**Kick-off memo: suction-side automatic pool cleaner**

Our pool dealers want a cleaner that a home owner plugs onto the suction hose and leaves to work. It sells at a middle price, so cost matters, but a cleaner that sticks or stops comes back to us. Plan for 50,000 a year.

**What it must do**
- Run on the pool pump's suction alone: 70 to 110 litres a minute, at up to 0.3 bar below the pool's pressure.
- Clean floor and walls down to 3 m, follow rounded corners, and turn back at the waterline before it draws air.
- Swallow sand, leaves, twigs and pebbles up to 8 mm.
- Get past ladders and steps without hanging up, and not wind up its hose.
- Sink and settle on its underside when the pump stops.

**What it must fit**
- The cuff of standard 38 mm (1 1/2 inch) pool hose.
- A shelf space 900 mm long, 500 mm wide and 700 mm high, ready to use.

**What it must stand**
- Being lifted out by its hose, with a pull of 100 N.
- Three seasons of chlorinated water, sand and full sun.

**Owner**
- No more than 2.5 kg dry.
- Blockages cleared and worn parts changed by hand, without tools.

**Our side**
We are a moulder of plastic pool fittings. Our toolroom builds tools with up to three side slides, but no collapsing cores. We have no machining line, so a part must be usable as it is formed or cut to length. Assembly is by hand, at benches with simple jigs.

Please come back with a layout, the reasons for it, and an honest list of what still needs testing in water.

**Design reasoning**

**What the brief comes down to**

The supply is 70 to 110 l/min at up to 0.3 bar. That water has to move the cleaner, hold it on a wall and carry the dirt. The load cases are:
- 100 N along the hose
- 0.03 MPa on any closed float at 3 m
- 0.3 bar across the water passages
- knocks on whatever sticks out

**1. Drive: stop a column of water, without stopping the pump**

- A turbine with gears gives steady travel, but its blades stand in the way of twigs and pebbles, and sand reaches its bearings.
- A pulsing rubber diaphragm needs one tube only, but it flexes at every beat and is a wear part in the dirt stream.
- I choose two parallel tubes and one loose wedge, the flapper, which shuts them in turn. Each stopped column pushes the cleaner along, while the other tube keeps the hose flowing.

The tubes are 42 mm PVC with a 2 mm wall, so their 38 mm bore matches the hose. Each is 522 mm long and holds 1,134 mm² × 522 mm = 0.59 kg of water. At 90 l/min the water runs at 1.3 m/s, so a beat gives about 0.8 N s.

**2. Lean: 43 degrees, between two limits of the shelf**

The push acts along the tubes: 73% of it drives and 68% lifts. With the same tubes at 60 degrees, the hose end stands about 750 mm high, over the 700 allowed, and only half the push drives. At 30 degrees the cleaner is about 920 mm long, over the 900. At 43 degrees it is 815 × 425 × 605 mm.

**3. A flapper without a pin**

A pin and its bore would collect sand. The acetal flapper instead rocks with a 5 mm apex radius in a 5.3 mm notch.
- Its faces stand at 13 degrees to its middle and the seats at 22, so it swings 18 degrees. The open gap is about 21 mm at the port's far edge.
- It has 0.6 mm of play at each side.
- A snap-in baffle follows its end at 0.6 mm and keeps it in the notch.

The seats are both stops and seals, so no other part has to be timed.

**4. Holding on: a soft disc, with its water shared out**

The TPU disc is 425 mm across. Its 120 hollow pleats let it fold over corners. It turns loosely on the foot's 105 mm neck, with 1.3 mm of height to spare. Twenty-four skids under it keep a way open from rim to centre when it is sucked down.

Water enters in two ways:
- Under the sole, through the gaps between eight runners and four tunnels 10 mm high: about 1,280 mm².
- Through a port of about 29 × 19 mm at each side: about 1,070 mm² together, of which the baffle covers some 200.

So nearly 60% of the open area feeds the disc. I estimate a hold of 18 to 20 N at 90 l/min, to be tested. A TPU wing over each side port leads leaves to it. The wings span about 410 mm, inside the disc's width.

**5. Staying upright and leaving the waterline**

- Fixed floats alone would keep the head up, but would not turn the cleaner back from the surface.
- So a dive float with two sealed barrels hinges through 90 degrees. Its carrier also rolls about 20 degrees each way on the upper tube.
- Each barrel holds about 150 cm³ of air, and a fixed head float about 80.
- A brass crescent of about 310 g (36.5 cm³ × 8.5 g/cm³) hangs in the carrier, opposite the floats.

I estimate 115 g of weight left in water, only 5% of the dry mass: weigh it there, and enlarge the ballast if it won't sink foot first.

At 3 m a barrel's wall carries 0.03 MPa × 22 / 3 = 0.2 MPa. Its nearly flat cap, 2.4 mm thick in the middle, sees at most about 1.24 × 0.03 × (17 / 2.4)² = 1.9 MPa, under a tenth of PP's yield of about 30 MPa. Two lugs in each eye of the float meet two dogs on the bracket at full lift. A knock there loads them as a couple, so the pins do not take its leverage.

**6. The hose end**

The two tubes meet in an open Y with no vane, so nothing catches leaves. A U-shaped passage cannot be cored from its ends without a collapsing core, so the manifold is two ASA halves, cemented on the middle plane.

The PVC hose cone turns in an HDPE bush, and a snap ring holds it. The hose's 100 N passes from cone to ring to bush, then through two bayonet lugs into the collar. The lugs bear on 2 × 16 × 1.3 = 42 mm², which is 2.4 MPa. The cone's groove has 280 mm² of section, or 0.4 MPa. A quarter turn by hand takes bush and cone out.

The bush has no seal. The gap round the journal is about 30 mm², 3% of the spigot's bore. I accept that leak under water, for a joint that sand can pass through. At the surface it would draw air; if tests show that, the bush needs a lip seal.

**7. Ladders and steps**

A sprung PP rod bows out about 150 mm from the lower tube and carries twelve loose beads. They roll along an edge on which a fixed bar would rub and catch. The rod clicks into the body below and the manifold above.

**How each piece is made**

There are 40 pieces of 27 kinds, and no screws. At 50,000 a year everything is injection moulded except the tubes and the ballast. No tool needs more than three slides.
- **ASA, for sun and solvent cement:** valve body, foot, baffle, manifold halves, head float and cap, retaining ring.
- **PP, for snaps and welds:** dive float and barrel caps, pivot bracket, weight holder and cover, swivel retainer, bumper strap, bead stop, strap socket.
- **TPU:** disc, foot pad, wings. Windows through the pad form the undersides of its snap lips, so nothing is stripped off a core.
- **HDPE:** swivel bush, beads. **Acetal:** flapper. **PVC:** swivel cone.
- **Bought in:** extruded PVC tube, sawn to length, and the gravity die cast brass ballast. The ballast wedges on six crush ribs, so it needs no machining.

**Order of assembly**

1. Weld the barrel caps and cement the head float's cap. Test both floats under water.
2. Cement the foot under the valve body. Put the flapper in from below and snap in the baffle.
3. Thread beads, stop and socket on the strap, and click its tongue into the body.
4. Press the ballast into its holder, weld the cover and press in the bracket. Set this carrier on the upper socket.
5. Cement the retaining ring on the upper tube against a stop and let it cure. Then cement both tubes into the body.
6. Cement the manifold halves and head float together, then the manifold onto the tubes. Bow the strap and click its socket into the manifold.
7. Lock in the swivel and spring the dive float onto its pins.
8. Fit disc, pad and wings.

For service, the wings slide off forwards and the pad unsnaps, which frees the disc. The baffle's barbs are pressed in through the side ports, and the flapper drops out.

**Check against the brief**

- Size: met only while it is held at 43 degrees, 815 × 425 × 605 mm. Sagged back on its bumper it is longer than 900 mm, so on the shelf it needs a prop under the tubes, which isn't drawn yet.
- Mass up to 2.5 kg: met on an estimate of 2.2 kg, to be weighed.
- 38 mm cuff: not shown. The spigot tapers from 40 to 38 mm only over its outer 22 mm; behind stand 46 mm ribs, 21% over the cuff's size. Try hoses on it, and lower the ribs if they won't seat.
- 100 N lift: met by calculation for a pull in line with the tubes, with 2.4 MPa on the bayonet lugs, where HDPE yields at 20 or more; a slanting pull and the cuff's grip on the spigot are to be tested.
- 3 m depth: wall stress met; the tightness of welds and cement is to be tested.
- Pebbles of 8 mm: to be tested. Inside, the lowest passage is the 10 mm tunnel, but at radius 130 the disc lies only 6 to 7 mm off the floor, so a pebble has to lift its soft skirt. If it can't, the disc must stand higher.
- Suction of 0.3 bar: met in the tubes, at 0.03 MPa × 21 / 2 = 0.3 MPa against PVC's 50; flat duct walls and the surge at each beat are to be worked out.
- Drive over 70 to 110 l/min, sand, leaves, twigs, wall hold, corners, turning at the waterline, ladders, settling upright: to be tested.
- Hose not winding up: the swivel turns endlessly; its drag is to be tested.
- Service by hand: not met for the cemented parts named below. For the rest it is provided for, but the bumper's tongue has to bend to come out below the weight holder; this and the snap forces are to be tested.
- Three seasons: to be tested. Chlorine slowly attacks acetal, so the flapper is a wear part. PP, HDPE, TPU and PVC need sun-stabilised grades.
- Slides and machining: met. The dive float needs most slides, three of three: one for both barrels, one at each eye.
- Hand assembly: open. The barrel caps and weight cover need an ultrasonic welder; please confirm one, or these joints must change.
- Volume: suits moulding. Price: not costed; 25 moulded kinds are a real tooling bill.

Two more points stay open. The tubes are cemented, so the owner cannot change a broken one, a worn valve seat or the carrier: these joints must come apart by hand, or you must agree to dealer repair. And out of water the soft disc lets the cleaner sag back toward its bumper.

design.py (build123d, millimetres) builds the pieces and their assembly, and ends with product, the parts list, where each made piece names the folder of its shop programs. Its other words: bodies: what moves as one, the first standing still; joins: how the copies of a body hold; joints: a tree, each at 0 in the pose drawn; holds_by: the pair that keeps a setting, or hand, or load; stops: copies that meet at the end of a range; order: each copy with the way it comes from, and how far; show: about six seconds of the product at work; along: threaded on before the wire is fixed; yearly: how many are made in a year; spec: the ratings, loads, sizes and flows of such a product; turn: leaves its place by turning. Part 1 of 2:

FILE: design.py
"""Twin-tube suction pool cleaner. Pieces of the main unit are drawn with Z up the tubes (s) and X toward the upper tube (t)."""
import functools
from itertools import accumulate
from math import acos, asin, cos, degrees, hypot, radians, sin, sqrt, tan

from build123d import *


# ---- Layout
LEAN, AXIS_Z = 43, 42                       # the tubes' mid-line: its angle, and its height over the foot's centre
TUBES = Pos(0, 0, AXIS_Z) * Rot(0, LEAN - 90, 0)
SOLE = TUBES.inverse()                      # the floor, as seen from the tubes
WALL, DRAFT, PLAY = 3, 0.6, 0.2
CEMENT = 0.1                                # the gap that solvent cement fills
SHEAR, SHEAR_L = 0.15, 1.5                  # ultrasonic shear joints in PP: what melts at each side, and over what depth

# ---- Drive tubes
TUBE_D, TUBE_T, TUBE_FROM, TUBE_TO = 42, 29, 124, 646
TUBE_WALL = 2
SOCKET_BORE = TUBE_D + 2 * CEMENT

# ---- Valve body
SOCKET_D, LOWER_MOUTH, UPPER_MOUTH, SOCKET_RIM = 49, 156, 148, 0.8
DUCT = [(20, 22.6), (106, 23.3), (120, SOCKET_D / 2)]       # s, radius
DUCT_FLATS = [(20, 16.5), (108, 20.5), (123, 25)]           # s, half width
DUCT_FRONT, DUCT_REAR, DUCT_CROWN = (38.7, 52.5, 54.5), (-47.5, -52.5, -54.5), 1.2
DUCT_BORE, DUCT_FLOOR = (18.6, 20.3), (30, 34)
APEX_T, APEX_S, SEAT_ANGLE, NOTCH_R = -4, 104, 22, 5.3      # the flapper's notch and seats
PORTS = [(8, 27), (-35, -14)]                               # openings in the seats, in t
CHAMBER_Y, CHAMBER_FRONT, CHAMBER_CROWN = 27.5, 39, 4.5
RIB_T, RIB_Y = 2.6, 34
BODY_RIBS = [(85, 30, -121), (73.5, 38, -113), (62, 46, -99)]   # height, front, rear
SEAM_Z, SEAM_S = 50, 31                     # the seam with the foot: level in front, square to the tubes behind
LIP_Y, LIP_DEEP, LIP_FRONT, LIP_REAR = 26.5, 3.5, 36, -28   # the chamber's side walls run on into the foot, from this x back to this t
FLANGE_T, FLANGE_Y, FLANGE_R, CLIP_GAP = 2.5, 36, 56, 2.65
SCALLOPS, SCALLOP_PITCH, SCALLOP_R, SCALLOP_DEEP = 4, 16, 9, 2.5
FINS, FIN_T, FIN_Y = (52, 64, 76, 88), -72, 19

# ---- Flapper
FLAP_R, FLAP_ANGLE, FLAP_LENGTH, FLAP_Y = 5, 13, 75, 23.4
VENT_D, VENT_Y = 2.5, 11
FLAP_SWING = 2 * (SEAT_ANGLE - FLAP_ANGLE)

# ---- Foot, pad and disc
NECK_D, THROAT_R, SHELF_Z, SHELF_R, WAIST_Z = 105, 50, 17.8, 60, 44
SIDE_PORT = (-12, 16, 25, 43)               # x from, to, z from, to; small enough to leave half the flow to the sole
FOOT_RIBS = (-36, -25, 29)                  # the wing's root bears on the outer two; the middle one borders its window
RAIL_X, RAIL_Y, RAIL_DEEP = (-30, 41), (29.1, 32.1), 2.4        # under each wing's tongue; it runs in a groove of the foot
RAIL_BARB, RAIL_BARB_L = 1.2, 10            # on the outer side of the rail's rear end; its back slopes at 45 degrees
PAD_D, PAD_MOUTH, PAD_SOLE, PAD_H, PAD_RIM = 146, 72, 7, 12, 10.5
RUNNER_W, RUNNER_H = 5, 4.5                 # water and sand pass between the runners
TUNNELS, TUNNEL_W, TUNNEL_H, TUNNEL_FLANK = 4, 22, 10, 20       # pebbles, seeds and stalks pass through the tunnels
FOOT_BEAD, FOOT_BEAD_H, PAD_LIP = 1.2, 2.3, 46      # a lip of the pad spans PAD_LIP degrees between each two tunnels
BAFFLE_Z, BAFFLE_RAIL, BAFFLE_BARB, BAFFLE_CATCH = 15, 24, 0.8, (-8, 4)
BAFFLE_KEY_W, BAFFLE_KEY_H = 3, 2.3
DISC_D, DISC_HOLE, DISC_T, HUB_D, HUB_T = 425, 107, 2.5, 146, 4.5
PLEATS, PLEAT_FROM, PLEAT_Z, PLEAT_H, PLEAT_FLANK, PLEAT_CREST, SKIRT_T = 120, 130, 7, 7, 12, 3.6, 1.6
SKIDS, SKID_FROM, SKID_TO, SKID_T, SKID_Z = 24, 78, 156, 1.7, 1     # ribs under the disc's flat ring

# ---- Wings: y, rear and front at WING_LINE, crown height, rear and front slope, shoulder radius
WING_ROWS = [(34, -46, 43, 52.6, 62, 76, 9), (60, -51, 49, 52.4, 57, 72, 14), (100, -48, 47, 50.8, 53, 68, 20),
             (140, -43, 44, 49.2, 51, 62, 28), (180, -37, 43, 49, 49, 56, 34), (215, -36, 45, 53, 49, 54, 34)]
WING_LINE, WING_T, WING_ROOT, WING_TIP, WING_LIP, WING_LEAN = 25, 2.4, 36.6, 205, 2, 1.8
WING_EDGE = [(WING_ROOT, 21), (58, 21), (100, 16), (148, 13), (170, 23), (200, 27), (WING_TIP + 1, 60)]

# ---- Weight holder
BAND_FROM, BAND_TO, BAND_Y, BAND_SHOULDER, HEEL_FROM, HEEL_T = 127, 149, 47, 14, -48, -86
COLLAR_D, COLLAR_TO, HEEL_R, HEEL_WALL, COVER_T = 56, 158, 83.6, 1.8, 2
BALLAST_PLAY, CRUSH, CRUSH_W, CRUSH_RIBS = 0.4, 0.1, 1.5, (-20, 0, 20)      # ribs that the ballast crushes, at these angles
KEY_W, KEY_H = 5, 4.5                       # sets the bracket's angle to the ballast
CARRIER_SWING = degrees(asin((BAND_Y - WALL - SOCKET_D / 2) / (2 * TUBE_T)))

# ---- Pivot bracket
SLEEVE_D, SLEEVE_BORE, STRAP_W = 49.6, TUBE_D + 0.6, 27
PIVOT_T, PIVOT_S, PIVOT_Y = 3, 216, 47
PIN_D, PIN_BARB, PIN_BARB_W, PIN_SLIT = 9, 1, 5, 3.2
PIN_ROOT, DOG_H = 41, 8                     # the arm's end stands back to this y, so that the prongs are long; two dogs stand on it
RING_D, RING_L, RING_PLAY = 45, 6, 0.35     # the ring that keeps the carrier down
CARRIER_END_PLAY = 1.2                      # between that ring and the sleeve's shoulder

# ---- Dive float, measured from its pivot
EYE_D, EYE_T, EYE_RECESS, EYE_SINK, EYE_Y = 27, 6, 18, 1.5, PIVOT_Y + 0.4
BARREL_T, BARREL_Y, BARREL_FROM, BARREL_TO, BARREL_D, BARREL_WALL = -19, 79, 162, 315, (40, 44), 3
CAP_SHEAR = 0.3                             # the caps' shear joints are airtight, and melt more at each side
BARREL_RINGS, ARM_RINGS, RING_H = (165, 173, 195, 233, 276, 305), (41, 52, 68, 88, 111, 140), 1.3
ARM_FROM = 22
ARM_TIP, ARM_BUTT = (55, 7.5, 9, 10), (BARREL_Y - 1, 14, 17.5, 6)    # y, half width, height above and below its middle
YOKES, YOKE_W, YOKE_H, YOKE_R = (169, 305), 13, 18, 44
LUG_FROM, LUG_H = 9, 5.6                    # two stop lugs inside each eye
FLOAT_SWING = 90

# ---- Manifold
MOUTH_S, BEND_S, LEG_R, WEB_T = 621, 680, 25, 3.2
NECK_S, TOP_S, NECK_R, BUSH_D = 727, 752, 28, 49
MANIFOLD_RIBS, ANCHOR_T, ANCHOR_TIP = (624, 636, 647, 659), -64, -73
SHOULDER_RIB, BEND_RIB, KEEL_T, STALK_T, STALK_FROM = 702, 2, -63, 5, 651
SADDLE_W, SADDLE_T = 18, 2                  # where the stalk spreads onto the head float
PEGS, PEG_D = (632, 670), 2.5
SEAM_TONGUE, SEAM_TONGUE_H = 1, 1.3
HEAD_T, HEAD_D, HEAD_FROM, HEAD_TO = 87, 50, 642, 667
HEAD_WALL, HEAD_LAP = 3.2, 6

# ---- Swivel, measured from the top of the collar
BUSH_FLANGE, BUSH_RIM_D, BUSH_FLUTES = 3, 58.5, 30
BUSH_LENGTH, BUSH_PLAY, END_PLAY = 13, 0.2, 0.7
BAYONET, BAYONET_W, BAYONET_H, BAYONET_TURN = 1.5, 16, 3, 90            # two lugs at the bush's foot
DETENT, DETENT_T, DETENT_W, DETENT_SLIT, DETENT_SHORT = 0.7, 1.2, 14, 1.2, 1        # two legs of the bush, which click into the lugs' way in
JOURNAL_D, RETAINER_H, RETAINER_D, CONE_BARB = 43, 5, 48, 0.8
CONE_TIP, CONE_RIBS, CONE_RIB_D = 53, (12, 20, 29), 46
SPIGOT_D = (40, 38)                         # takes the cuff of 38 mm (1 1/2 inch) pool hose

# ---- Bumper strap
ROD_D, KNEE, BLADE_L, BLADE_ANGLE = 8, (-63, 94), 53, -41.5
BOW, BOW_RUNOUT = [(450, 24), (240, 48), (560, 13)], 8      # radius, angle; then straight to the socket
TONGUE_W, TONGUE_T, BARB, BLADE_WIDEST = 24, 3.6, 0.7, -38
FLUTE_W, FLUTE_DEEP = 2.2, 1.7              # they keep the rod's section thin enough to mould
BEADS, BEAD_D, BEAD_PITCH, BEAD_L, BEAD_BORE = 12, 19.5, 25.5, 24.2, 9.8
STOP_AT, STOP_D, STOP_L = BEADS * BEAD_PITCH + 1.5, 19, 16
STOP_LAND, STOP_BORE = 4, 10.5
ROD_BARB, ROD_BARB_W, ROD_SLIT, STOP_SLIT, SOCKET_CATCH = 0.7, 3.2, 2.2, 40, 11.5       # the rod is slit between its flutes, so that its barbs spring
SLEEVE_OD, SLEEVE_DEPTH, PRONG_T, PRONG_Y, PRONG_DRAFT = 13.5, 20, 8, 10, 3
PRONG_BARB = 1                              # its back slopes at 45 degrees


# ---------------------------------------------------------------- shapes that several pieces use
def turned(points, t=0):
    """A profile of (radius, height) revolved about Z, set off by t."""
    with BuildPart() as solid:
        with BuildSketch(Plane.XZ):
            Polygon(*points, align=None)
        revolve(axis=Axis.Z)
    return solid.part.moved(Pos(t, 0, 0))


def outline(points, radius=0):
    with BuildSketch() as sketch:
        Polygon(*points, align=None)
        if radius:
            fillet(sketch.vertices(), radius)
    face = sketch.sketch.face()
    return face if face.normal_at().Z > 0 else -face


def across(face, reach, taper=0, plane=Plane.XZ):
    """A profile drawn out to both sides of its plane, with draft."""
    with BuildPart() as solid:
        extrude(plane * face, amount=reach, both=True, taper=taper)
    return solid.part


def block(x, y, z):
    return Solid.make_box(x[1] - x[0], y[1] - y[0], z[1] - z[0], Plane((x[0], y[0], z[0])))


def lofted(faces, ruled=True):
    with BuildPart() as solid:
        loft(faces, ruled=ruled)
    return solid.part


def rib(face, place, thick=RIB_T, reach=40):
    """A flat rib that thins toward both sides, where the mould opens."""
    edge = thick / 2 - reach * tan(radians(DRAFT))
    lens = outline([(-reach, -edge), (0, -thick / 2), (reach, -edge), (reach, edge), (0, thick / 2), (-reach, edge)])
    with BuildPart() as solid:
        extrude(face, amount=thick, both=True)
        add(across(lens, 300, plane=Plane.YZ), mode=Mode.INTERSECT)
    return solid.part.moved(place)


def mirror_of(shape):
    return shape.mirror(Plane.XZ)


def slope(length, angle=DRAFT):
    return length * tan(radians(angle))


# ---------------------------------------------------------------- valve body
def vee(radius, angle, length):
    """A wedge with a round apex about the origin, opening toward -Y."""
    x, y = radius * cos(radians(angle)), radius * sin(radians(angle))
    wide = x + slope(length + y, angle)
    with BuildSketch() as sketch:
        with BuildLine():
            ThreePointArc((-x, y), (0, radius), (x, y))
            Polyline((x, y), (wide, -length), (-wide, -length), (-x, y))
        make_face()
    return sketch.sketch.face()


def casing(s, inset):
    """The valve chamber's section at s; it widens toward the foot."""
    grow = slope(APEX_S - s) - inset
    y, front = CHAMBER_Y + grow, CHAMBER_FRONT + slope(20 - s) - inset
    with BuildSketch() as sketch:
        with BuildLine():
            ThreePointArc((front - CHAMBER_CROWN, -y), (front, 0), (front - CHAMBER_CROWN, y))
            Polyline((front - CHAMBER_CROWN, y), (-70, y), (-70, -y), (front - CHAMBER_CROWN, -y))
        make_face()
    return Pos(0, 0, s) * sketch.sketch.face()


@functools.cache
def chamber():
    """The room in which the flapper swings."""
    with BuildPart() as room:
        add(across(Pos(APEX_T, APEX_S) * vee(NOTCH_R, SEAT_ANGLE, 150), 40))
        add(lofted([casing(-50, WALL + 0.5), casing(120, WALL + 0.5)]), mode=Mode.INTERSECT)
    return room.part


def seat_walls():
    with BuildPart() as wedge:
        add(across(Pos(APEX_T, APEX_S) * vee(NOTCH_R + WALL + 0.4, SEAT_ANGLE, 150), CHAMBER_Y, 1))
        rims = [e for e in wedge.edges() if abs(abs(e.center().Y) - CHAMBER_Y) < 0.01 and e.center().Z > -40]
        fillet(rims, 2.5)
        add(lofted([casing(-50, 0), casing(120, -0.6)]), mode=Mode.INTERSECT)
    return wedge.part


def duct_flats(side, inset):
    """The flat-sided taper that leads from a socket to its seat."""
    faces = []
    for (s, y), edge in zip(DUCT_FLATS, DUCT_FRONT if side > 0 else DUCT_REAR):
        y, edge = y - inset, edge - side * inset
        with BuildSketch(Plane.XY.offset(s)) as section:
            with BuildLine():
                face = ThreePointArc((edge - side * DUCT_CROWN, -y), (edge, 0), (edge - side * DUCT_CROWN, y))
                Polyline(face @ 1, (-side * 8, y), (-side * 8, -y), face @ 0)
            make_face()
            fillet(section.vertices(), 7 - inset)
        faces.append(section.sketch.face())
    return lofted(faces)


@functools.cache
def duct_room(side):
    """The passage from a tube to its seat; the seat's plate stands round the port."""
    mouth = UPPER_MOUTH if side > 0 else LOWER_MOUTH
    bore, floor = SOCKET_BORE / 2, DUCT_FLOOR[side < 0]
    with BuildPart() as seat:
        add(across(Pos(APEX_T, APEX_S) * vee(NOTCH_R + WALL, SEAT_ANGLE, 150), 40))
        add(block(PORTS[side < 0], (-50, 50), (0, 200)), mode=Mode.SUBTRACT)
    with BuildPart() as room:
        add(turned([(0, floor), (DUCT_BORE[0], floor), (DUCT_BORE[1], TUBE_FROM), (0, TUBE_FROM)], side * TUBE_T))
        add(duct_flats(side, WALL), mode=Mode.INTERSECT)
        add(turned([(0, TUBE_FROM - 2), (DUCT_BORE[1], TUBE_FROM - 2), (DUCT_BORE[1] + 0.1, TUBE_FROM), (bore, TUBE_FROM), (bore + slope(mouth - TUBE_FROM, 0.5), mouth - 1),
                    (bore + 0.9, mouth), (0, mouth)], side * TUBE_T))
        add(seat.part, mode=Mode.SUBTRACT)
    return room.part


def seam(lift, front=90, rear=-70):
    """The seam between body and foot in the tubes' X-Z plane, moved toward the body by lift: front, corner, rear."""
    z, s = SEAM_Z + lift - AXIS_Z, SEAM_S + lift
    at = lambda x: (x * sin(radians(LEAN)) + z * cos(radians(LEAN)), z * sin(radians(LEAN)) - x * cos(radians(LEAN)))
    return [at(front), at((z * sin(radians(LEAN)) - s) / cos(radians(LEAN))), (rear, s)]


def under_seam(lift=0):
    front, corner, rear = seam(lift, 200, -150)
    return across(outline([front, corner, rear, (rear[0], front[1])]), 100)


def seam_lip(play=0):
    """The room of the two lips under the seam, or with play their rebates in the foot; they set the foot sideways and lengthwise"""
    y, deep = LIP_Y + play, LIP_DEEP + play
    section = outline([(-y, 1), (-y, 0), (0.15 - y, 0.5 - deep), (0.5 - y, -deep), (y - 0.5, -deep), (y - 0.15, 0.5 - deep), (y, 0), (y, 1)])
    with BuildPart() as lips:
        add(across(section, 100, plane=Plane.YZ).moved(SOLE * Pos(0, 0, SEAM_Z)))
        add(across(section, 100, plane=Plane.YZ).moved(Pos(0, 0, SEAM_S)))
        add(under_seam(0.5), mode=Mode.INTERSECT)
        add(block((-100, LIP_FRONT + play), (-50, 50), (0, 100)).moved(SOLE), mode=Mode.INTERSECT)
        add(across(outline([(LIP_REAR - play, SEAM_S), (LIP_REAR - play + 1, SEAM_S - 10), (LIP_REAR, -100), (100, -100), (100, 50), (LIP_REAR - play, 50)]), 50), mode=Mode.INTERSECT)
    return lips.part


def flange(lift, scalloped=False):
    """One of the two flanges along the seam, between which the wings clip."""
    with BuildSketch() as plan:
        Circle(FLANGE_R)
        with Locations((-40, 0)):
            Rectangle(80, 2 * FLANGE_Y)
        Rectangle(200, 2 * FLANGE_Y, mode=Mode.INTERSECT)
        if scalloped:
            with GridLocations(SCALLOP_PITCH, 2 * (FLANGE_Y + SCALLOP_R - SCALLOP_DEEP), SCALLOPS, 2):
                Circle(SCALLOP_R, mode=Mode.SUBTRACT)
    with BuildPart() as solid:
        add(across(outline(seam(lift, rear=-49) + seam(lift + FLANGE_T, rear=-49)[::-1]), 40, DRAFT))
        add(across(plan.sketch.face(), 80, plane=Plane(SOLE)), mode=Mode.INTERSECT)
    return solid.part


def body_rib(z, front, rear):
    with BuildSketch() as plan:
        with BuildLine():
            ThreePointArc((front - 11, -RIB_Y), (front, 0), (front - 11, RIB_Y))
            Line((front - 11, RIB_Y), (rear + 50, RIB_Y))
            EllipticalCenterArc((rear + 50, 0), 50, RIB_Y, start_angle=90, arc_size=180)
            Line((rear + 50, -RIB_Y), (front - 11, -RIB_Y))
        make_face()
        fillet(plan.vertices().group_by(Axis.X)[-1], 8)
    return rib(plan.sketch.face(), SOLE * Pos(0, 0, z))


def tongue_way(top=FINS[-1] + 5):
    """The slot through the fins that takes the strap's tongue."""
    faces = [Pos(KNEE[0], 0, s) * outline([(-x, -y), (x, -y), (x, y), (-x, y)])
             for s in (FINS[0] - 3, top) for x, y in [(TONGUE_T / 2 + 0.15 + slope(s - FINS[0]), TONGUE_W / 2 + 0.15 + slope(s - FINS[0]))]]
    return lofted(faces)


@functools.cache
def make_valve_body():
    with BuildPart() as body:
        add(seat_walls())
        for side, mouth in ((1, UPPER_MOUTH), (-1, LOWER_MOUTH)):
            with BuildPart():
                add(turned([(0, DUCT[0][0]), *[(r, s) for s, r in DUCT], (SOCKET_D / 2, TUBE_FROM), (0, TUBE_FROM)], side * TUBE_T))
                add(duct_flats(side, 0), mode=Mode.INTERSECT)
                add(turned([(0, DUCT[-1][0] + 1), (SOCKET_D / 2, DUCT[-1][0] + 1), (SOCKET_D / 2, mouth - 0.5), (SOCKET_D / 2 - 0.5, mouth), (0, mouth)], side * TUBE_T))
        rim = SOCKET_D / 2 + SOCKET_RIM
        add(turned([(0, LOWER_MOUTH - 3), (SOCKET_D / 2 - 0.3, LOWER_MOUTH - 3), (rim, LOWER_MOUTH - 2), (rim, LOWER_MOUTH - 0.5), (rim - 0.5, LOWER_MOUTH), (0, LOWER_MOUTH)], -TUBE_T))
        # Web between the sockets
        add(across(outline([(-8, APEX_S), (8, APEX_S), (8, BAND_FROM - 3), (-8, BAND_FROM - 3)]), 2, DRAFT))
        for row in BODY_RIBS:
            add(body_rib(*row))
        add(flange(CLIP_GAP, scalloped=True))
        for s in FINS:
            add(rib(outline([(-36, -FIN_Y - 1), (-36, FIN_Y + 1), (FIN_T, FIN_Y), (FIN_T, -FIN_Y)], 3), Pos(0, 0, s), 2.4))
        add([under_seam() - seam_lip(), chamber(), duct_room(1), duct_room(-1), tongue_way()], mode=Mode.SUBTRACT)
    return body.part


def flapper_pockets():
    """The two pockets that core the flapper from its blunt end."""
    faces = lambda side: [Pos(0, 0, -depth) * outline([(-x, side * near), (x, side * near), (x, side * far), (-x, side * far)], 0.8)
                          for depth in (-0.5, FLAP_LENGTH + 5)
                          for x, near, far in [((FLAP_R - WALL) / cos(radians(FLAP_ANGLE)) + slope(depth, FLAP_ANGLE), 1.9 - slope(depth), FLAP_Y - WALL + slope(depth))]]
    return [lofted(faces(1)), lofted(faces(-1))]


def make_flapper():
    """The only driving part: a hollow wedge that shuts one seat, then the other"""
    with BuildPart() as flapper:
        with BuildSketch(Plane.XZ):
            add(vee(FLAP_R, FLAP_ANGLE, FLAP_LENGTH + 5))
            Circle(FLAP_LENGTH, mode=Mode.INTERSECT)
        extrude(amount=30, both=True)
        sides = [(FLAP_Y - slope(10), 10), (FLAP_Y + slope(90), -90)]
        add(across(outline(sides + [(-y, z) for y, z in sides[::-1]]), 40, plane=Plane.YZ), mode=Mode.INTERSECT)
        add(flapper_pockets(), mode=Mode.SUBTRACT)
        # A vent at the top of each pocket lets the air out as the cleaner is flooded
        with BuildSketch():
            with Locations((0, VENT_Y), (0, -VENT_Y)):
                Circle(VENT_D / 2)
        extrude(amount=FLAP_R + 1, taper=-1, mode=Mode.SUBTRACT)
    return flapper.part


# ---------------------------------------------------------------- foot, pad, disc
def throat(z, inset):
    with BuildSketch() as sketch:
        Circle(THROAT_R - inset)
        Rectangle(200, 2 * (CHAMBER_Y - inset), mode=Mode.INTERSECT)
    return Pos(0, 0, z) * sketch.sketch.face()


def baffle_key(play=0):
    """A rib up the front of the throat, or with play its notch in the baffle, which so fits one way only"""
    x, y = THROAT_R - WALL - BAFFLE_KEY_H - play, BAFFLE_KEY_W / 2 + play
    section = lambda z, grow: Pos(0, 0, z) * outline([(x - grow, -y - grow), (THROAT_R, -y - grow), (THROAT_R, y + grow), (x - grow, y + grow)])
    return lofted([section(SHELF_Z - play / 2, 0), section(WAIST_Z, 0.25), section(SEAM_Z + 1, -0.5)])


def foot_room():
    """The way up through the foot, wide enough to pass the flapper."""
    bore = NECK_D / 2 - WALL
    with BuildPart() as room:
        add(turned([(0, PAD_SOLE), (bore + 0.3, PAD_SOLE), (bore, SHELF_Z), (0, SHELF_Z)]))
        add(lofted([throat(SHELF_Z, WALL - 0.3), throat(WAIST_Z, WALL), throat(SEAM_Z + 0.1, WALL - 0.1)]))
        add(baffle_key(), mode=Mode.SUBTRACT)
    return room.part


def make_baffle():
    """A frame in the throat whose two horns keep the flapper in its notch. Its barbs are pressed in through the side ports to take it out"""
    reach, tall, sill = FLAP_LENGTH + 0.6, 55, SIDE_PORT[2] - 0.3
    arc = [(TUBES * Pos(APEX_T + reach * sin(radians(a)), 0, APEX_S - reach * cos(radians(a)))).position for a in (-10, 0, 10)]
    heel, mid, top = [(p.X, p.Z) for p in arc]
    lean, (x0, x1) = slope(tall, 0.9), BAFFLE_CATCH
    with BuildSketch() as side:
        with BuildLine():
            ThreePointArc(heel, mid, top)
            Polyline(top, (top[0] + 3, top[1] - 1), (top[0] + 4, sill + 5), (x1 + 2, sill + 5), (x1 + 5, BAFFLE_RAIL), (60, BAFFLE_RAIL), (60, BAFFLE_Z),
                     (-60, BAFFLE_Z), (-60, BAFFLE_RAIL), (heel[0] - 1, BAFFLE_RAIL), heel)
        make_face()
    with BuildPart() as baffle:
        add(lofted([throat(BAFFLE_Z, WALL - 0.05), throat(BAFFLE_Z + tall, WALL - 0.05 + lean)]))
        add(across(side.sketch.face(), 40), mode=Mode.INTERSECT)
        # The flange stops under the foot's shelf
        with BuildSketch(Plane.XY.offset(BAFFLE_Z)):
            Circle(NECK_D / 2 - WALL - 1)
            Rectangle(200, 2 * CHAMBER_Y - 1, mode=Mode.INTERSECT)
        extrude(amount=SHELF_Z - 0.1 - BAFFLE_Z)
        y = CHAMBER_Y - WALL + 0.2
        for way in (1, -1):
            barb = [(y - 1.5, sill), (y + BAFFLE_BARB, sill), (y + BAFFLE_BARB, sill + 1), (y - 1.5, sill + 4.8)]
            add(across(outline([(way * y, z) for y, z in barb]), (x1 - x0) / 2, plane=Plane.YZ.offset((x0 + x1) / 2)))
        add(lofted([throat(BAFFLE_Z, 2 * WALL + 1), throat(BAFFLE_Z + tall, 2 * WALL + 1 - lean)]), mode=Mode.SUBTRACT)
        add(baffle_key(PLAY), mode=Mode.SUBTRACT)
    return baffle.part


def rail_grooves():
    """Open to the front, from where the wings slide in; a notch at the rear end takes the rail's barb."""
    (y0, y1), z = RAIL_Y, SEAM_Z - RAIL_DEEP - PLAY
    start, catch, deep = RAIL_X[0] + 2, RAIL_X[0] + RAIL_BARB_L + 0.3, RAIL_BARB + 0.15
    notch = outline([(start, y1), (catch, y1), (catch - deep, y1 + deep), (start, y1 + deep)])
    section = outline([(y0 - 0.15, z), (y1 + 0.15, z), (y1 + 0.25, SEAM_Z + 1), (y0 - 0.25, SEAM_Z + 1)])
    with BuildPart() as grooves:
        extrude(Plane.YZ.offset(RAIL_X[0] - 0.3) * section, amount=FLANGE_R - 6 - RAIL_X[0])
        extrude(Pos(0, 0, z) * notch, amount=SEAM_Z + 1 - z, taper=-1)
        mirror(about=Plane.XZ)
    return grooves.solids()


def root_y(z):
    """The face of the wing's root, which leans out toward its lower edge."""
    low, high = WING_EDGE[0][1], WING_EDGE[-1][1]
    return WING_ROOT + WING_LEAN - (WING_LEAN + 0.3) * (z - low) / (high - low)


def foot_rib(x):
    """A rib on each side of the throat, whose edge follows the wing's root."""
    def section(z):
        y, edge = root_y(z) - 0.15, RIB_T / 2 - slope(FLANGE_Y)
        end = [(x + edge, y), (x - edge, y)]
        side = [(x + RIB_T / 2, 0), *end, (x - RIB_T / 2, 0)]
        return Pos(0, 0, z) * outline(side + [(u, -v) for u, v in end[::-1]])
    return lofted([section(SHELF_Z + 1), section(SEAM_Z - 1)])


def tunnels(grow=0, floor=-1):
    """The pad's four tunnels; grown, their walls, and the notches for them in the foot's neck."""
    half = lambda z: TUNNEL_W / 2 + grow / cos(radians(TUNNEL_FLANK)) - slope(z - RUNNER_H, TUNNEL_FLANK)
    roof = TUNNEL_H + grow
    with BuildPart() as ways:
        with PolarLocations(0, TUNNELS // 2, angular_range=180):
            add(across(outline([(-half(floor), floor), (half(floor), floor), (half(roof), roof), (-half(roof), roof)]), PAD_D / 2 + 1, plane=Plane.YZ))
    return ways.part


@functools.cache
def make_foot():
    """The lower body: neck for disc and pad, throat, a suction port under each wing."""
    r = NECK_D / 2
    x0, x1, z0, z1 = SIDE_PORT
    with BuildSketch() as shelf:
        Circle(SHELF_R)
    with BuildPart() as foot:
        add(turned([(0, PAD_SOLE), (r - 0.2, PAD_SOLE), (r + FOOT_BEAD, PAD_SOLE + 1.5), (r + FOOT_BEAD, PAD_SOLE + FOOT_BEAD_H), (r, PAD_SOLE + FOOT_BEAD_H),
                    (r, SHELF_Z + 1), (0, SHELF_Z + 1)]))
        add(rib(shelf.sketch.face(), Pos(0, 0, SHELF_Z + WALL / 2), WALL, SHELF_R + 1))
        extrude(throat(SHELF_Z + 1, 0), amount=SEAM_Z - SHELF_Z)
        add(flange(-FLANGE_T + 0.4).moved(TUBES))
        # The flange is deeper under the wings' grooves
        y, z = RAIL_Y[1] + RAIL_BARB + 2.2, SEAM_Z - RAIL_DEEP - 2.2
        trough = outline([(-y, SEAM_Z - 1), (-y, z + 0.2), (0, z - 0.2), (y, z + 0.2), (y, SEAM_Z - 1)])
        extrude(Plane.YZ.offset(RAIL_X[0] - 2.4) * trough, amount=RAIL_X[1] - RAIL_X[0] + 2.4)
        add([foot_rib(x) for x in FOOT_RIBS])
        add(under_seam().moved(TUBES), mode=Mode.INTERSECT)
        add([foot_room(), seam_lip(CEMENT).moved(TUBES), *rail_grooves(), tunnels(PAD_H - TUNNEL_H + 0.1)], mode=Mode.SUBTRACT)
        add(across(outline([(x0, z0), (x1, z0), (x1, z1), (x0, z1)], 3), 40, -1), mode=Mode.SUBTRACT)
    return foot.part


def pad_envelope():
    mouth, rim = PAD_MOUTH / 2, PAD_D / 2
    with BuildPart() as ring:
        with BuildSketch(Plane.XZ):
            with BuildLine():
                Polyline((rim - 2.5, RUNNER_H), (mouth + 1, RUNNER_H), (mouth, RUNNER_H + 1), (mouth + 0.6, PAD_H), (rim - slope(PAD_H - PAD_SOLE, 1), PAD_H), (rim, PAD_SOLE))
                RadiusArc((rim, PAD_SOLE), (rim - 2.5, RUNNER_H), 2.6)
            make_face()
        revolve(axis=Axis.Z)
    return ring.part


def between_tunnels(profile, span):
    """A profile of (radius, height), revolved through span between each two tunnels."""
    with BuildPart() as arc:
        with BuildSketch(Plane.XZ):
            Polygon(*profile, align=None)
        revolve(axis=Axis.Z, revolution_arc=span)
    return [place * arc.part for place in PolarLocations(0, TUNNELS, (360 / TUNNELS - span) / 2)]


def pad_windows():
    """Through these the mould forms the lips' undersides, so that nothing is stripped."""
    r, catch = NECK_D / 2, PAD_SOLE + FOOT_BEAD_H + 0.05
    return between_tunnels([(r - 1.8, RUNNER_H - 1), (r + FOOT_BEAD + 0.3, RUNNER_H - 1), (r + FOOT_BEAD + 0.2, catch), (r - 1.2, catch)], PAD_LIP + 1)


def make_foot_pad():
    """Soft sole with four tunnels; its collar snaps over the foot's bead and carries the disc"""
    r, mouth, rim, catch = NECK_D / 2 + 0.05, PAD_MOUTH / 2, PAD_D / 2, PAD_SOLE + FOOT_BEAD_H + 0.05
    top = PAD_H + 1
    with BuildPart() as pad:
        add(pad_envelope())
        with BuildPart(mode=Mode.SUBTRACT):
            add(turned([(0, PAD_SOLE), (r + FOOT_BEAD, PAD_SOLE), (r + FOOT_BEAD + 0.1, top), (0, top)]))
            add(turned([(r + 5, PAD_SOLE), (rim - 3.4, PAD_SOLE), (rim - 3, PAD_RIM), (rim + 0.5, PAD_RIM), (rim + 0.5, top), (r + 4.4, top)]))
            add(tunnels(PAD_H - TUNNEL_H), mode=Mode.SUBTRACT)
        add(between_tunnels([(r, catch - 0.3), (r + 2, catch - 0.3), (r + 2, PAD_H - 0.3), (r + FOOT_BEAD + 0.2, PAD_H - 0.3), (r + 0.03, catch + 1.2)], PAD_LIP))
        # Runners, ramped at their outer ends, flank the tunnels and hold the sole off the floor
        root, half = RUNNER_H + 0.5, RUNNER_W / 2
        ski = across(outline([(mouth + 1, root), (mouth + 3, 0), (rim - 11, 0), (rim - 5, root)]), RUNNER_W)
        ski &= across(outline([(-half, root), (0.8 - half, 0), (half - 0.8, 0), (half, root)]), rim, plane=Plane.YZ)
        with PolarLocations(0, TUNNELS):
            add([ski.moved(Pos(0, side * (TUNNEL_W / 2 + half - 0.5))) for side in (1, -1)])
        add([tunnels(), *pad_windows()], mode=Mode.SUBTRACT)
    return pad.part


def pleat(inset, start, end):
    """One ridge of the disc, or with inset the groove under it, from radius start to end."""
    floor = lambda r: PLEAT_Z * (DISC_D / 2 - r) / (DISC_D / 2 - PLEAT_FROM)
    top = lambda r: floor(r) + SKIRT_T + PLEAT_H - (PLEAT_H - 1.2) * floor(r) / PLEAT_Z - inset * 1.3
    base = lambda r: floor(r) + (-0.3 if inset else SKIRT_T / 2)
    crest, high = PLEAT_CREST / 2 - inset, top(end) - base(end)
    wide = crest + slope(high + 2, PLEAT_FLANK)
    with BuildPart() as ridge:
        way = Vector(end + 1 - start, 0, top(end + 1) - top(start))
        flanks = outline([(-wide, top(start) - high - 2), (wide, top(start) - high - 2), (crest, top(start)), (-crest, top(start))])
        extrude(Plane.YZ.offset(start) * flanks, amount=way.length, dir=way.normalized())
        add(across(outline([(start - 1, base(start - 1)), (end, base(end)), (end - 2, 30), (start - 1, 30)]), 10), mode=Mode.INTERSECT)
    return ridge.part


def disc_underside():
    return [(DISC_HOLE / 2, PAD_H + 0.05), (HUB_D / 2, PAD_H + 0.05), (PLEAT_FROM, PLEAT_Z), (DISC_D / 2, 0)]


def skids():
    """They run between the pleats' grooves. Sucked down, the disc stands on them, and the way from its rim to the pad stays open"""
    (hub, high), (edge, low) = disc_underside()[1:3]
    start = high + (low - high) * (SKID_FROM - hub) / (edge - hub)
    end = PLEAT_Z * (DISC_D / 2 - SKID_TO) / (DISC_D / 2 - PLEAT_FROM)
    with BuildPart() as skid:
        add(across(outline([(SKID_FROM, start + 0.5), (SKID_FROM + 8, SKID_Z), (SKID_TO - 10, SKID_Z), (SKID_TO, end + 0.5), (edge, low + 0.5)]), SKID_T))
        half, tip = SKID_T / 2, SKID_T / 2 - slope(high, 1)
        add(across(outline([(-half, high + 1), (-tip, 0), (tip, 0), (half, high + 1)]), DISC_D, plane=Plane.YZ), mode=Mode.INTERSECT)
    return [place * skid.part for place in PolarLocations(0, SKIDS, 180 / PLEATS)]


@functools.cache
def disc_blank():
    hub = PAD_H + 0.05
    with BuildPart() as disc:
        add(turned([*disc_underside(), (DISC_D / 2, SKIRT_T), (PLEAT_FROM + 3, PLEAT_Z + SKIRT_T - 0.25), (PLEAT_FROM, PLEAT_Z + DISC_T), (HUB_D / 2 + 0.5, hub + DISC_T),
                    (HUB_D / 2, hub + HUB_T), (DISC_HOLE / 2 + 0.2, hub + HUB_T)]))
        with PolarLocations(0, PLEATS):
            add(pleat(0, PLEAT_FROM + 0.5, DISC_D / 2 - 0.3))
        add(skids())
    return disc.part


def pleat_groove():
    return pleat(1.2, PLEAT_FROM + 6, DISC_D / 2 + 1.5)


def make_pleated_disc():
    """The seal: a flat centre and a skirt of hollow pleats, which lets it fold over corners."""
    with BuildPart() as disc:
        add(disc_blank())
        with PolarLocations(0, PLEATS):
            add(pleat_groove(), mode=Mode.SUBTRACT)
    return disc.part


# ---------------------------------------------------------------- wings
@functools.cache
def wing_hull(inset):
    faces = []
    for y, rear, front, top, back, fore, r in WING_ROWS:
        base = 8 - inset / 2
        wall = lambda x, angle, way, z: (x + way * ((z - WING_LINE) / tan(radians(angle)) + inset / sin(radians(angle))), z)
        with BuildSketch(Plane.XZ.offset(-y)) as section:
            Polygon(wall(rear, back, 1, base), wall(front, fore, -1, base), wall(front, fore, -1, top - inset), wall(rear, back, 1, top - inset), align=None)
            fillet(section.vertices().group_by(Axis.Y)[-1], r - inset)
        faces.append(section.sketch.face())
    return lofted(faces, ruled=False)


def wing_side(inset=0, root=WING_ROOT):
    """The wing as seen from the front, which trims its lower edge and its tip."""
    edge = [(root + WING_LEAN, WING_EDGE[0][1] + inset)] + [(y - inset * (y > 190), z + inset) for y, z in WING_EDGE[1:]]
    with BuildSketch() as sketch:
        Polygon(*edge, (root - 0.3, edge[-1][1]), align=None)
        fillet([v for v in sketch.vertices() if v.X > root + 5 and v.Y < 50], 12 - inset)
    return across(sketch.sketch.face(), 90, plane=Plane.YZ)


def wing_clip():
    """The tongue and half hoop that lie between the two flanges."""
    with BuildSketch() as plan:
        Circle(FLANGE_R + 0.8)
        with BuildSketch(mode=Mode.SUBTRACT):
            Circle(THROAT_R + 0.6)
            Rectangle(200, 2 * RAIL_Y[0], mode=Mode.INTERSECT)
        add(outline([(RAIL_X[0], 0.3), (70, 0.3), (70, WING_ROOT + 1.5), (RAIL_X[0], WING_ROOT + 1.5)]), mode=Mode.INTERSECT)
    return Pos(0, 0, SEAM_Z + 0.1) * plan.sketch.face()


@functools.cache
def make_wing():
    """The wing on the +Y side: a channel, open below and at the tip, that leads leaves to the side port."""
    x0, x1 = FOOT_RIBS[1] - RIB_T / 2 + 0.15, FOOT_RIBS[2] - RIB_T
    with BuildPart() as wing:
        add(wing_hull(-WING_LIP))
        add(wing_side(4, 20), mode=Mode.SUBTRACT)
        add(wing_hull(0))
        add(wing_side(), mode=Mode.INTERSECT)
        # The root's end wall stays, but for a window at the port
        with BuildPart(mode=Mode.SUBTRACT):
            add(wing_hull(WING_T))
            for ends in ((-80, x0), (x1, 80)):
                add(across(outline([(30, 0), (WING_ROOT + WING_T + 0.8, 0), (WING_ROOT + WING_T + 1.6, 60), (30, 60)]), (ends[1] - ends[0]) / 2, plane=Plane.YZ.offset(sum(ends) / 2)), mode=Mode.SUBTRACT)
        extrude(wing_clip(), amount=WING_T, dir=(0, 0, 1))
        # The rail is trapped in the foot's groove by the body's flange; its rear end is pointed to find the way in
        # That end is relieved behind its barb, which clicks into the groove's notch; a firm pull at the root frees it
        (rear, front), (y0, y1) = RAIL_X, RAIL_Y
        catch, crest, relief = rear + RAIL_BARB_L, y1 + RAIL_BARB, y0 + RAIL_BARB
        rail = outline([(rear, relief), (catch, relief), (catch + RAIL_BARB_L, y0), (front, y0), (front, y1),
                        (catch, y1), (catch - RAIL_BARB, crest), (catch - 3, crest), (rear, y1 - 0.5)])
        extrude(Pos(0, 0, SEAM_Z + 0.1) * rail, amount=-RAIL_DEEP - 0.1, taper=1)
    return wing.part


def make_left_wing():
    return make_wing()


def make_right_wing():
    with BuildPart() as wing:
        add(mirror_of(make_wing()))
    return wing.part


def make_drive_tube():
    with BuildPart() as tube:
        with BuildSketch():
            Circle(TUBE_D / 2)
            Circle(TUBE_D / 2 - TUBE_WALL, mode=Mode.SUBTRACT)
        extrude(amount=TUBE_TO - TUBE_FROM)
    return tube.part


# ---------------------------------------------------------------- float carrier: holder, ballast, bracket; drawn about the upper tube's axis
def band_plan(inset):
    y, r = BAND_Y - inset, COLLAR_D / 2 + 0.9 - inset
    heel, shoulder = HEEL_FROM - TUBE_T, BAND_SHOULDER - TUBE_T
    with BuildSketch() as plan:
        with BuildLine():
            ThreePointArc((r * cos(radians(58)), -r * sin(radians(58))), (r, 0), (r * cos(radians(58)), r * sin(radians(58))))
            Polyline((r * cos(radians(58)), r * sin(radians(58))), (shoulder - inset * 0.3, y), (heel, y))
            EllipticalCenterArc((heel, 0), HEEL_FROM - HEEL_T - inset, y, start_angle=90, arc_size=180)
            Polyline((heel, -y), (shoulder - inset * 0.3, -y), (r * cos(radians(58)), -r * sin(radians(58))))
        make_face()
        fillet([v for v in plan.vertices() if abs(v.X - shoulder) < 3], 22 - inset)
    return plan.sketch.face()


def band(inset, z0, z1, lean):
    """The band's outline from z0 up to z1, drawn in by lean at the top."""
    return lofted([Pos(0, 0, z0) * band_plan(inset), Pos(0, 0, z1) * band_plan(inset + lean)])


def heel_room(play, z0, z1, lean=0.35):
    """The crescent in the heel that takes the ballast."""
    r = HEEL_R + HEEL_WALL + play
    with BuildPart() as room:
        add(band(HEEL_WALL + play, z0, z1, lean))
        add(turned([(0, z0), (r, z0), (r + lean, z1), (0, z1)]), mode=Mode.SUBTRACT)
        add(block((-HEEL_R * 0.8, 100), (-100, 100), (z0 - 1, z1 + 1)), mode=Mode.SUBTRACT)
        fillet([e for e in room.edges() if abs((e @ 0).Z - (e @ 1).Z) > (z1 - z0) / 2 and abs(e.center().X) < HEEL_R - 5], 2 - play)
    return room.part


BAND_H, COLLAR_H, BALLAST_H = BAND_TO - BAND_FROM, COLLAR_TO - BAND_FROM, BAND_TO - BAND_FROM - COVER_T - HEEL_WALL


def ballast_room(crush=0):
    return heel_room(BALLAST_PLAY + crush, COVER_T, COVER_T + BALLAST_H, 0.7)


def heel_pocket():
    """Six ribs stand in it, on which the tapered ballast is wedged"""
    low = COVER_T + 1
    with BuildPart() as pocket:
        add(heel_room(0, 0, COVER_T + BALLAST_H))
        with BuildPart(mode=Mode.SUBTRACT):
            for angle in CRUSH_RIBS:
                add(across(outline([(0.2 - CRUSH_W / 2, low), (CRUSH_W / 2 - 0.2, low), (CRUSH_W / 2, BAND_H), (-CRUSH_W / 2, BAND_H)]), 25, plane=Plane.YZ.offset(-HEEL_R - 15)).rotate(Axis.Z, angle))
            add(ballast_room(CRUSH), mode=Mode.SUBTRACT)
    return pocket.part


def band_opening():
    with BuildPart() as room:
        add(band(WALL - 0.4, -1, BAND_H + 1, 0.42))
        add(turned([(0, -1), (HEEL_R + 0.42, -1), (HEEL_R, BAND_H + 1), (0, BAND_H + 1)]), mode=Mode.INTERSECT)
        # A web closes the top beside the collar
        web = BAND_SHOULDER - TUBE_T - 6
        add(across(outline([(3.5, -2), (3, BAND_H - 2.4), (web, BAND_H - 2.4), (web, BAND_H + 2), (60, BAND_H + 2), (60, -2)]), 60), mode=Mode.SUBTRACT)
    return room.part


def collar_bore():
    """It runs on the socket below, and is 0.1 tight on the bracket's sleeve above."""
    return turned([(0, 0), (SLEEVE_D / 2 + 0.35, 0), (SLEEVE_D / 2 - 0.05, BAND_H - 1), (SLEEVE_D / 2 - 0.05 + slope(COLLAR_H - BAND_H), COLLAR_H - 0.6), (SLEEVE_D / 2 + 0.7, COLLAR_H), (0, COLLAR_H)])


def carrier_key(play):
    """The key in the collar, or with play its notch in the foot of the bracket's sleeve"""
    y, high, inner = KEY_W / 2 + play, KEY_H + 2 * play, TUBE_D / 2 + (-1 if play else 1.2)
    with BuildPart() as key:
        extrude(outline([(inner, -y), (COLLAR_D / 2 - 1, -y), (COLLAR_D / 2 - 1, y), (inner, y)]), amount=high, taper=3)
    return key.part


@functools.cache
def make_weight_holder():
    """A collar on the upper socket, and a band that swings the ballast behind the lower one."""
    with BuildPart() as holder:
        add(band(0, 0, BAND_H, 0.35))
        add([band_opening(), heel_pocket()], mode=Mode.SUBTRACT)
        add(turned([(0, 0), (COLLAR_D / 2 - 0.25, 0), (COLLAR_D / 2 + 0.1, BAND_H), (COLLAR_D / 2, COLLAR_H), (0, COLLAR_H)]))
        add(collar_bore(), mode=Mode.SUBTRACT)
        add(carrier_key(0).moved(Pos(0, 0, UPPER_MOUTH - BAND_FROM)))
    return holder.part


def make_ballast():
    """A crescent shut in the heel, opposite the floats"""
    with BuildPart() as ballast:
        add(ballast_room())
    return ballast.part


def make_weight_cover():
    """Its edge is a shear joint: the horn sinks it into the heel's mouth until it bears on the ballast"""
    with BuildPart() as cover:
        for play, top in ((-SHEAR, SHEAR_L), (0.1, COVER_T)):
            add(heel_room(play, 0, COVER_T + BALLAST_H).split(Plane.XY.offset(top), Keep.BOTTOM))
    return cover.part


def bracket_arm_plan():
    t = PIVOT_T - TUBE_T
    return [(16, 19), (t + EYE_D / 2 + 3.5, PIN_ROOT), (t - EYE_D / 2, PIN_ROOT), (t - EYE_D / 2, PIN_ROOT - 3), (-19, 11)]


def bracket_pockets():
    with BuildSketch() as pockets:
        add(outline(bracket_arm_plan()))
        offset(amount=-WALL - 0.2, kind=Kind.INTERSECTION)
        add(outline([(-60, 0), (3, 0), (3, PIVOT_Y), (-60, PIVOT_Y)]), mode=Mode.INTERSECT)
        Circle(SLEEVE_D / 2 + 0.1, mode=Mode.SUBTRACT)
        mirror(about=Plane.XZ)
    return [face if face.normal_at().Z > 0 else -face for face in pockets.faces()]

def make_pivot_bracket():
    """A sleeve on the upper tube, with two hollow arms that end in split snap pins. Z = 0 is the pivot's level."""
    t, foot, r, top = PIVOT_T - TUBE_T, UPPER_MOUTH - PIVOT_S, SLEEVE_D / 2, STRAP_W / 2
    catch = EYE_Y + EYE_T - EYE_SINK + 0.1
    with BuildPart() as bracket:
        add(across(outline(bracket_arm_plan()), top, 1, Plane.XY))
        # The front wall runs on beside the eye
        eye = EYE_D / 2 + 0.3
        add(across(outline([(t + eye, PIN_ROOT - 2), (t + eye + 5, PIN_ROOT - 2), (t + eye + 0.8, PIVOT_Y - 3), (t + eye, PIVOT_Y - 3)]), top, 1, Plane.XY))
        # Two dogs, on opposite sides of the pin, meet the float's lugs as a couple and so spare the pin
        for way, reach in ((1, eye + 0.5), (-1, EYE_D / 2 - 0.2)):
            add(lofted([Pos(t, 0, z) * outline([(way * (LUG_FROM + lean), PIN_ROOT - 1), (way * (reach - lean), PIN_ROOT - 1), (way * (reach - lean), PIVOT_Y - lean), (way * (LUG_FROM + lean), PIVOT_Y - lean)])
                        for z, lean in ((0, 0), (-way * DOG_H, slope(DOG_H, 1)))]))
        # The front dog is cored from below
        add(turned([(0, -DOG_H), (1.2, -DOG_H), (1.1, -2.4), (0, -2.4)]).moved(Pos(t + (LUG_FROM + eye) / 2 + 0.4, PIN_ROOT + 1.4, 0)), mode=Mode.SUBTRACT)
        pin = turned([(0, PIN_ROOT - 1), (PIN_D / 2 + 0.8, PIN_ROOT - 1), (PIN_D / 2 + 0.8, PIN_ROOT), (PIN_D / 2, PIN_ROOT + 0.8), (PIN_D / 2, catch + 2.4), (PIN_D / 2 - 0.8, catch + 4), (0, catch + 4.1)])
        barb = turned([(0, catch), (PIN_D / 2 + PIN_BARB, catch), (PIN_D / 2 + PIN_BARB, catch + 0.5), (PIN_D / 2 - 0.3, catch + 2.9), (0, catch + 2.9)])
        barb &= block((-PIN_D, PIN_D), (-PIN_BARB_W / 2, PIN_BARB_W / 2), (0, 100))
        add([Pos(t, 0, 0) * Rot(-90, 0, 0) * shape for shape in (pin, barb)])
        with BuildPart(mode=Mode.SUBTRACT):
            slit = outline([(t - PIN_SLIT / 2, PIN_ROOT + 0.15), (t + PIN_SLIT / 2, PIN_ROOT + 0.15), (t + PIN_SLIT / 2, catch + 6), (t - PIN_SLIT / 2, catch + 6)], 1)
            extrude(slit, amount=6, both=True, taper=-1)
        mirror(about=Plane.XZ)
        add(turned([(0, foot), (r - 0.5, foot), (r, foot + 0.5), (r + slope(-top - foot), -top), (r + 0.85, -top), (r + 1.1, 0), (r + 0.85, top), (0, top)]))
        # Each arm is a pocket, open toward the top
        extrude([Pos(0, 0, WALL - top) * face for face in bracket_pockets()], amount=STRAP_W, dir=(0, 0, 1), taper=-1, mode=Mode.SUBTRACT)
        add([sleeve_bore(), carrier_key(0.1).moved(Pos(0, 0, foot))], mode=Mode.SUBTRACT)
    return bracket.part


def sleeve_bore():
    foot, top, r, recess = UPPER_MOUTH - PIVOT_S, STRAP_W / 2, SLEEVE_BORE / 2, RING_D / 2 + RING_PLAY
    shoulder = top - RING_L - CARRIER_END_PLAY
    return turned([(0, foot), (r + slope(-foot, 0.8), foot), (r, 0), (r + slope(shoulder, 1), shoulder), (recess, shoulder),
                   (recess + slope(RING_L, 1), top - 0.5), (recess + 0.6, top), (0, top)])


def make_retaining_ring():
    """Cemented on the bare upper tube against a jig's stop; once cured, it sinks dry into the top of the sleeve"""
    bore, r = SOCKET_BORE / 2, RING_D / 2
    with BuildPart() as ring:
        add(turned([(bore - 0.05, 0), (r, 0), (r - slope(RING_L, 1), RING_L), (bore + 0.5, RING_L), (bore, RING_L - 1)]))
    return ring.part


# ---------------------------------------------------------------- dive float, drawn about its pivot
def barrel_r(z):
    return (BARREL_D[0] + (BARREL_D[1] - BARREL_D[0]) * (z - BARREL_FROM) / (BARREL_TO - BARREL_FROM)) / 2


def barrel_room():
    floor, top = BARREL_FROM + BARREL_WALL, BARREL_TO
    return Pos(BARREL_T, BARREL_Y, 0) * turned([(0, floor), (barrel_r(floor) - BARREL_WALL - 1.5, floor + 0.6), (barrel_r(floor) - BARREL_WALL, floor + 2),
                                                (barrel_r(top) - BARREL_WALL, top - 0.4), (barrel_r(top) - BARREL_WALL + 0.4, top), (0, top)])


def arm_middle(z):
    """How far the float's parting line lies toward the rear at z, as a negative x."""
    return BARREL_T * min(max((z - ARM_FROM) / (BARREL_FROM - ARM_FROM), 0), 1)


def arm_section(z, grow=0, hollow=False):
    f = (z - ARM_FROM) / (BARREL_FROM - ARM_FROM)
    y, w, up, down = [a + (b - a) * f for a, b in zip(ARM_TIP, ARM_BUTT)]
    t, r = arm_middle(z), 0.55 * w + grow
    w, up, down = w + grow, up + grow, down + grow
    if hollow:
        points = [(t - down - 5, y - w - 0.4), (t + up, y - w + 0.7), (t + up, y + w - 0.7), (t - down - 5, y + w + 0.4)]
    else:
        points = [(t - down, y - w + 0.5), (t, y - w), (t + up, y - w + 0.9), (t + up, y + w - 0.9), (t, y + w), (t - down, y + w - 0.5)]
    with BuildSketch(Plane.XY.offset(z)) as section:
        Polygon(*points, align=None)
        fillet(section.vertices().group_by(Axis.X)[-1], max(r, 1))
    return section.sketch.face()


def arm_pockets():
    """The arms are channels, open to the rear, with two cross ribs"""
    ends = (ARM_FROM + 2, ARM_RINGS[2], ARM_RINGS[4], BARREL_FROM)
    pockets = []
    for z0, z1 in zip(ends, ends[1:]):
        ribs = across(outline([(20, z0 + 1.6), (20, z1 - 1.6), (-40, z1 - 0.7), (-40, z0 + 0.7)]), 120)
        pockets.append(lofted([arm_section(z0, -2.8, True), arm_section(z1, -2.8, True)]) & ribs)
    return pockets


def yoke_path(z, out=0):
    """The line along a yoke's inner edge, from the crown, which lies on the upper tube, to a barrel."""
    centre = TUBE_T + TUBE_D / 2 - PIVOT_T + 0.05 - YOKE_R
    x, y = BARREL_T - centre, BARREL_Y - barrel_r(z) - RING_H
    angle = degrees(acos(x / hypot(x, y)) - acos(YOKE_R / hypot(x, y)))
    with BuildLine() as path:
        arc = CenterArc((centre, 0), YOKE_R + out, 0, angle)
        Line(arc @ 1, arc @ 1 + (arc % 1) * (sqrt(x * x + y * y - YOKE_R ** 2) + 6))
    return path.line


def yoke(z, inset=0):
    """Half a yoke: round in front, open toward the tube. With inset, the groove in it."""
    path = yoke_path(z)
    crown, w, r = (path.edges()[0] @ 0).X, YOKE_W / 2 - inset, YOKE_W / 2 - inset - 0.7
    with BuildPart() as solid:
        with BuildSketch(Plane.XZ):
            with BuildLine():
                Polyline((crown + YOKE_H - inset - r, r), (crown - inset / 2, w), (crown - inset / 2, -w), (crown + YOKE_H - inset - r, -r))
                ThreePointArc((crown + YOKE_H - inset - r, -r), (crown + YOKE_H - inset, 0), (crown + YOKE_H - inset - r, r))
            make_face()
        sweep(path=path)
        if inset:
            end = BARREL_Y - barrel_r(z) - RING_H - 0.6
            add(across(outline([(-30, end), (40, end - 1.8), (40, 100), (-30, 100)]), 10, plane=Plane.XY), mode=Mode.SUBTRACT)
    return solid.part.moved(Pos(0, 0, z))


def yoke_dimple(z):
    """An oval pocket cores the yoke's foot from the front, down to the barrel."""
    with BuildPart() as pocket:
        with BuildSketch(Plane.YZ.offset(BARREL_T + 6)):
            with Locations((BARREL_Y - barrel_r(z) + 5.5, z)):
                SlotOverall(10, 5.5)
        extrude(amount=55, taper=-1)
        add(barrel(), mode=Mode.SUBTRACT)
    return pocket.part


def stop_lug():
    """A segment on the inside of the eye; its flat face meets one of the bracket's dogs"""
    r = EYE_D / 2 - 0.3
    with BuildPart() as lug:
        add(Rot(-90, 0, 0) * turned([(0, 0), (r, 0), (r, EYE_Y + 1), (0, EYE_Y + 1)]))
        add(across(outline([(0, -LUG_FROM), (r, -LUG_FROM - 0.3), (r, -r - 1), (0, -r - 1)]), 60), mode=Mode.INTERSECT)
        add(across(outline([(0, EYE_Y - LUG_H), (r, EYE_Y - LUG_H + 0.3), (r, 60), (0, 60)]), 20, plane=Plane.XY), mode=Mode.INTERSECT)
    return lug.part


def eye_bore(outer=EYE_Y + EYE_T):
    r, sink = PIN_D / 2 + PLAY, EYE_Y + EYE_T - EYE_SINK
    return Rot(-90, 0, 0) * turned([(0, EYE_Y - 0.01), (r, EYE_Y - 0.01), (r + 0.06, sink), (EYE_RECESS / 2, sink), (EYE_RECESS / 2 + slope(outer - sink, 2), outer), (0, outer)])


@functools.cache
def barrel():
    profile = [(0, BARREL_FROM - 0.6), (barrel_r(BARREL_FROM) - 1, BARREL_FROM), (barrel_r(BARREL_FROM), BARREL_FROM + 1)]
    for z in BARREL_RINGS:
        r = barrel_r(z)
        profile += [(r, z - 1.5), (r + RING_H, z - 0.6), (r + RING_H, z + 0.6), (r, z + 1.5)]
    return Pos(BARREL_T, BARREL_Y, 0) * turned(profile + [(barrel_r(BARREL_TO), BARREL_TO), (0, BARREL_TO)])


@functools.cache
def make_dive_float():
    """Two hollow barrels on tapered arms, tied by two yokes that lie on the upper tube."""
    stations = [(ARM_FROM, 0)] + [(z + step, grow) for z in ARM_RINGS for step, grow in ((-1.6, 0), (-0.4, 1), (0.4, 1), (1.6, 0))] + [(BARREL_FROM + 1.5, 0)]
    with BuildPart() as frame:
        add(lofted([arm_section(z, grow) for z, grow in stations]))
        add(across(outline([(-20, ARM_FROM + 2), (0, ARM_FROM + 0.1), (20, ARM_FROM + 2), (20, 0), (-20, 0)]), 100), mode=Mode.SUBTRACT)
        # Eye and its neck, with a rib on the outside
        with BuildPart():
            with BuildSketch(Plane.XZ.offset(-EYE_Y)):
                Circle(EYE_D / 2)
                Polygon((-8, 0), (8, 0), (8, ARM_FROM + 2), (-8, ARM_FROM + 2), align=None)
            extrude(amount=-EYE_T - 1)
            faces = [(-20, EYE_Y + 0.35), (0, EYE_Y), (20, EYE_Y + 0.35), (20, EYE_Y + EYE_T - 0.35), (0, EYE_Y + EYE_T), (-20, EYE_Y + EYE_T - 0.35)]
            add(across(outline(faces), 40, plane=Plane.XY), mode=Mode.INTERSECT)
            add(across(outline([(EYE_Y + 1, 8), (EYE_Y + EYE_T, 8), (EYE_Y + EYE_T + 5, ARM_FROM + 1), (EYE_Y + 1, ARM_FROM + 1)]), 1.3, plane=Plane.YZ))
            add([stop_lug(), stop_lug().rotate(Axis.Y, 180)])
            # The neck is cored from the rear
            extrude(Plane.YZ.offset(5) * Pos(EYE_Y + EYE_T / 2, 0) * outline([(-1.1, EYE_D / 2 + 0.3), (1.1, EYE_D / 2 + 0.3), (1.1, ARM_FROM - 2), (-1.1, ARM_FROM - 2)]), amount=-20, taper=-1, mode=Mode.SUBTRACT)
        add(barrel())
        for z in YOKES:
            add(yoke(z))
            add([yoke(z, WALL - 0.2), yoke_dimple(z)], mode=Mode.SUBTRACT)
        add([barrel_room(), eye_bore(), *arm_pockets()], mode=Mode.SUBTRACT)
        mirror(about=Plane.XZ)
    return frame.part


def make_barrel_cap():
    """Its plug leads into the barrel and ends in a shear joint, which the horn melts in until the rim seats; the flash runs ahead of it into the barrel."""
    r = BARREL_D[1] / 2
    bore, shear = r - BARREL_WALL, -0.4 - SHEAR_L
    with BuildPart() as cap:
        with BuildSketch(Plane.XZ):
            with BuildLine():
                Polyline((0, 7), (0, 4.6), (4, 4.6), (bore - 2.6, 2.4), (bore - 2, 1.8), (bore - 1.8, -5), (bore - 0.6, -5), (bore - 0.13, -4.4), (bore - 0.08, shear - 0.25),
                         (bore + CAP_SHEAR - 0.02, shear), (bore + CAP_SHEAR, 0), (r + RING_H + 0.3, 0), (r + RING_H + 0.2, 3), (r, 4.4))
                crown = ThreePointArc((r, 4.4), (r / 2 + 2, 6.2), (4, 7))
                Line(crown @ 1, (0, 7))
            make_face()
        revolve(axis=Axis.Z)
    return cap.part


# ---------------------------------------------------------------- manifold, head float, swivel
def u_bend(r, start):
    with BuildPart() as bend:
        with BuildSketch(Plane.XY.offset(BEND_S)):
            with Locations((TUBE_T, 0)):
                Circle(r)
        revolve(axis=Axis((0, 0, BEND_S), (0, -1, 0)), revolution_arc=180)
        with BuildSketch(Plane.XY.offset(start)):
            with Locations((TUBE_T, 0), (-TUBE_T, 0)):
                Circle(r)
        extrude(amount=BEND_S - start)
    return bend.part


def bayonet_way():
    """For each lug of the bush, a slot down the collar and a groove that ends after a quarter turn"""
    r, foot, half = BUSH_D / 2 + BUSH_PLAY + BAYONET, TOP_S - BUSH_LENGTH, BAYONET_W / 2 + 0.3
    with BuildPart() as way:
        add(block((-half, NECK_R), (-half, NECK_R), (foot - 0.5, foot + BAYONET_H + PLAY)))
        add(block((-half, half), (0, NECK_R), (foot - 0.5, TOP_S)))
        add(turned([(0, foot - 0.6), (r - 2, foot - 0.6), (r, foot - 0.4), (r, TOP_S), (0, TOP_S)]), mode=Mode.INTERSECT)
    return [way.part, way.part.rotate(Axis.Z, 180)]
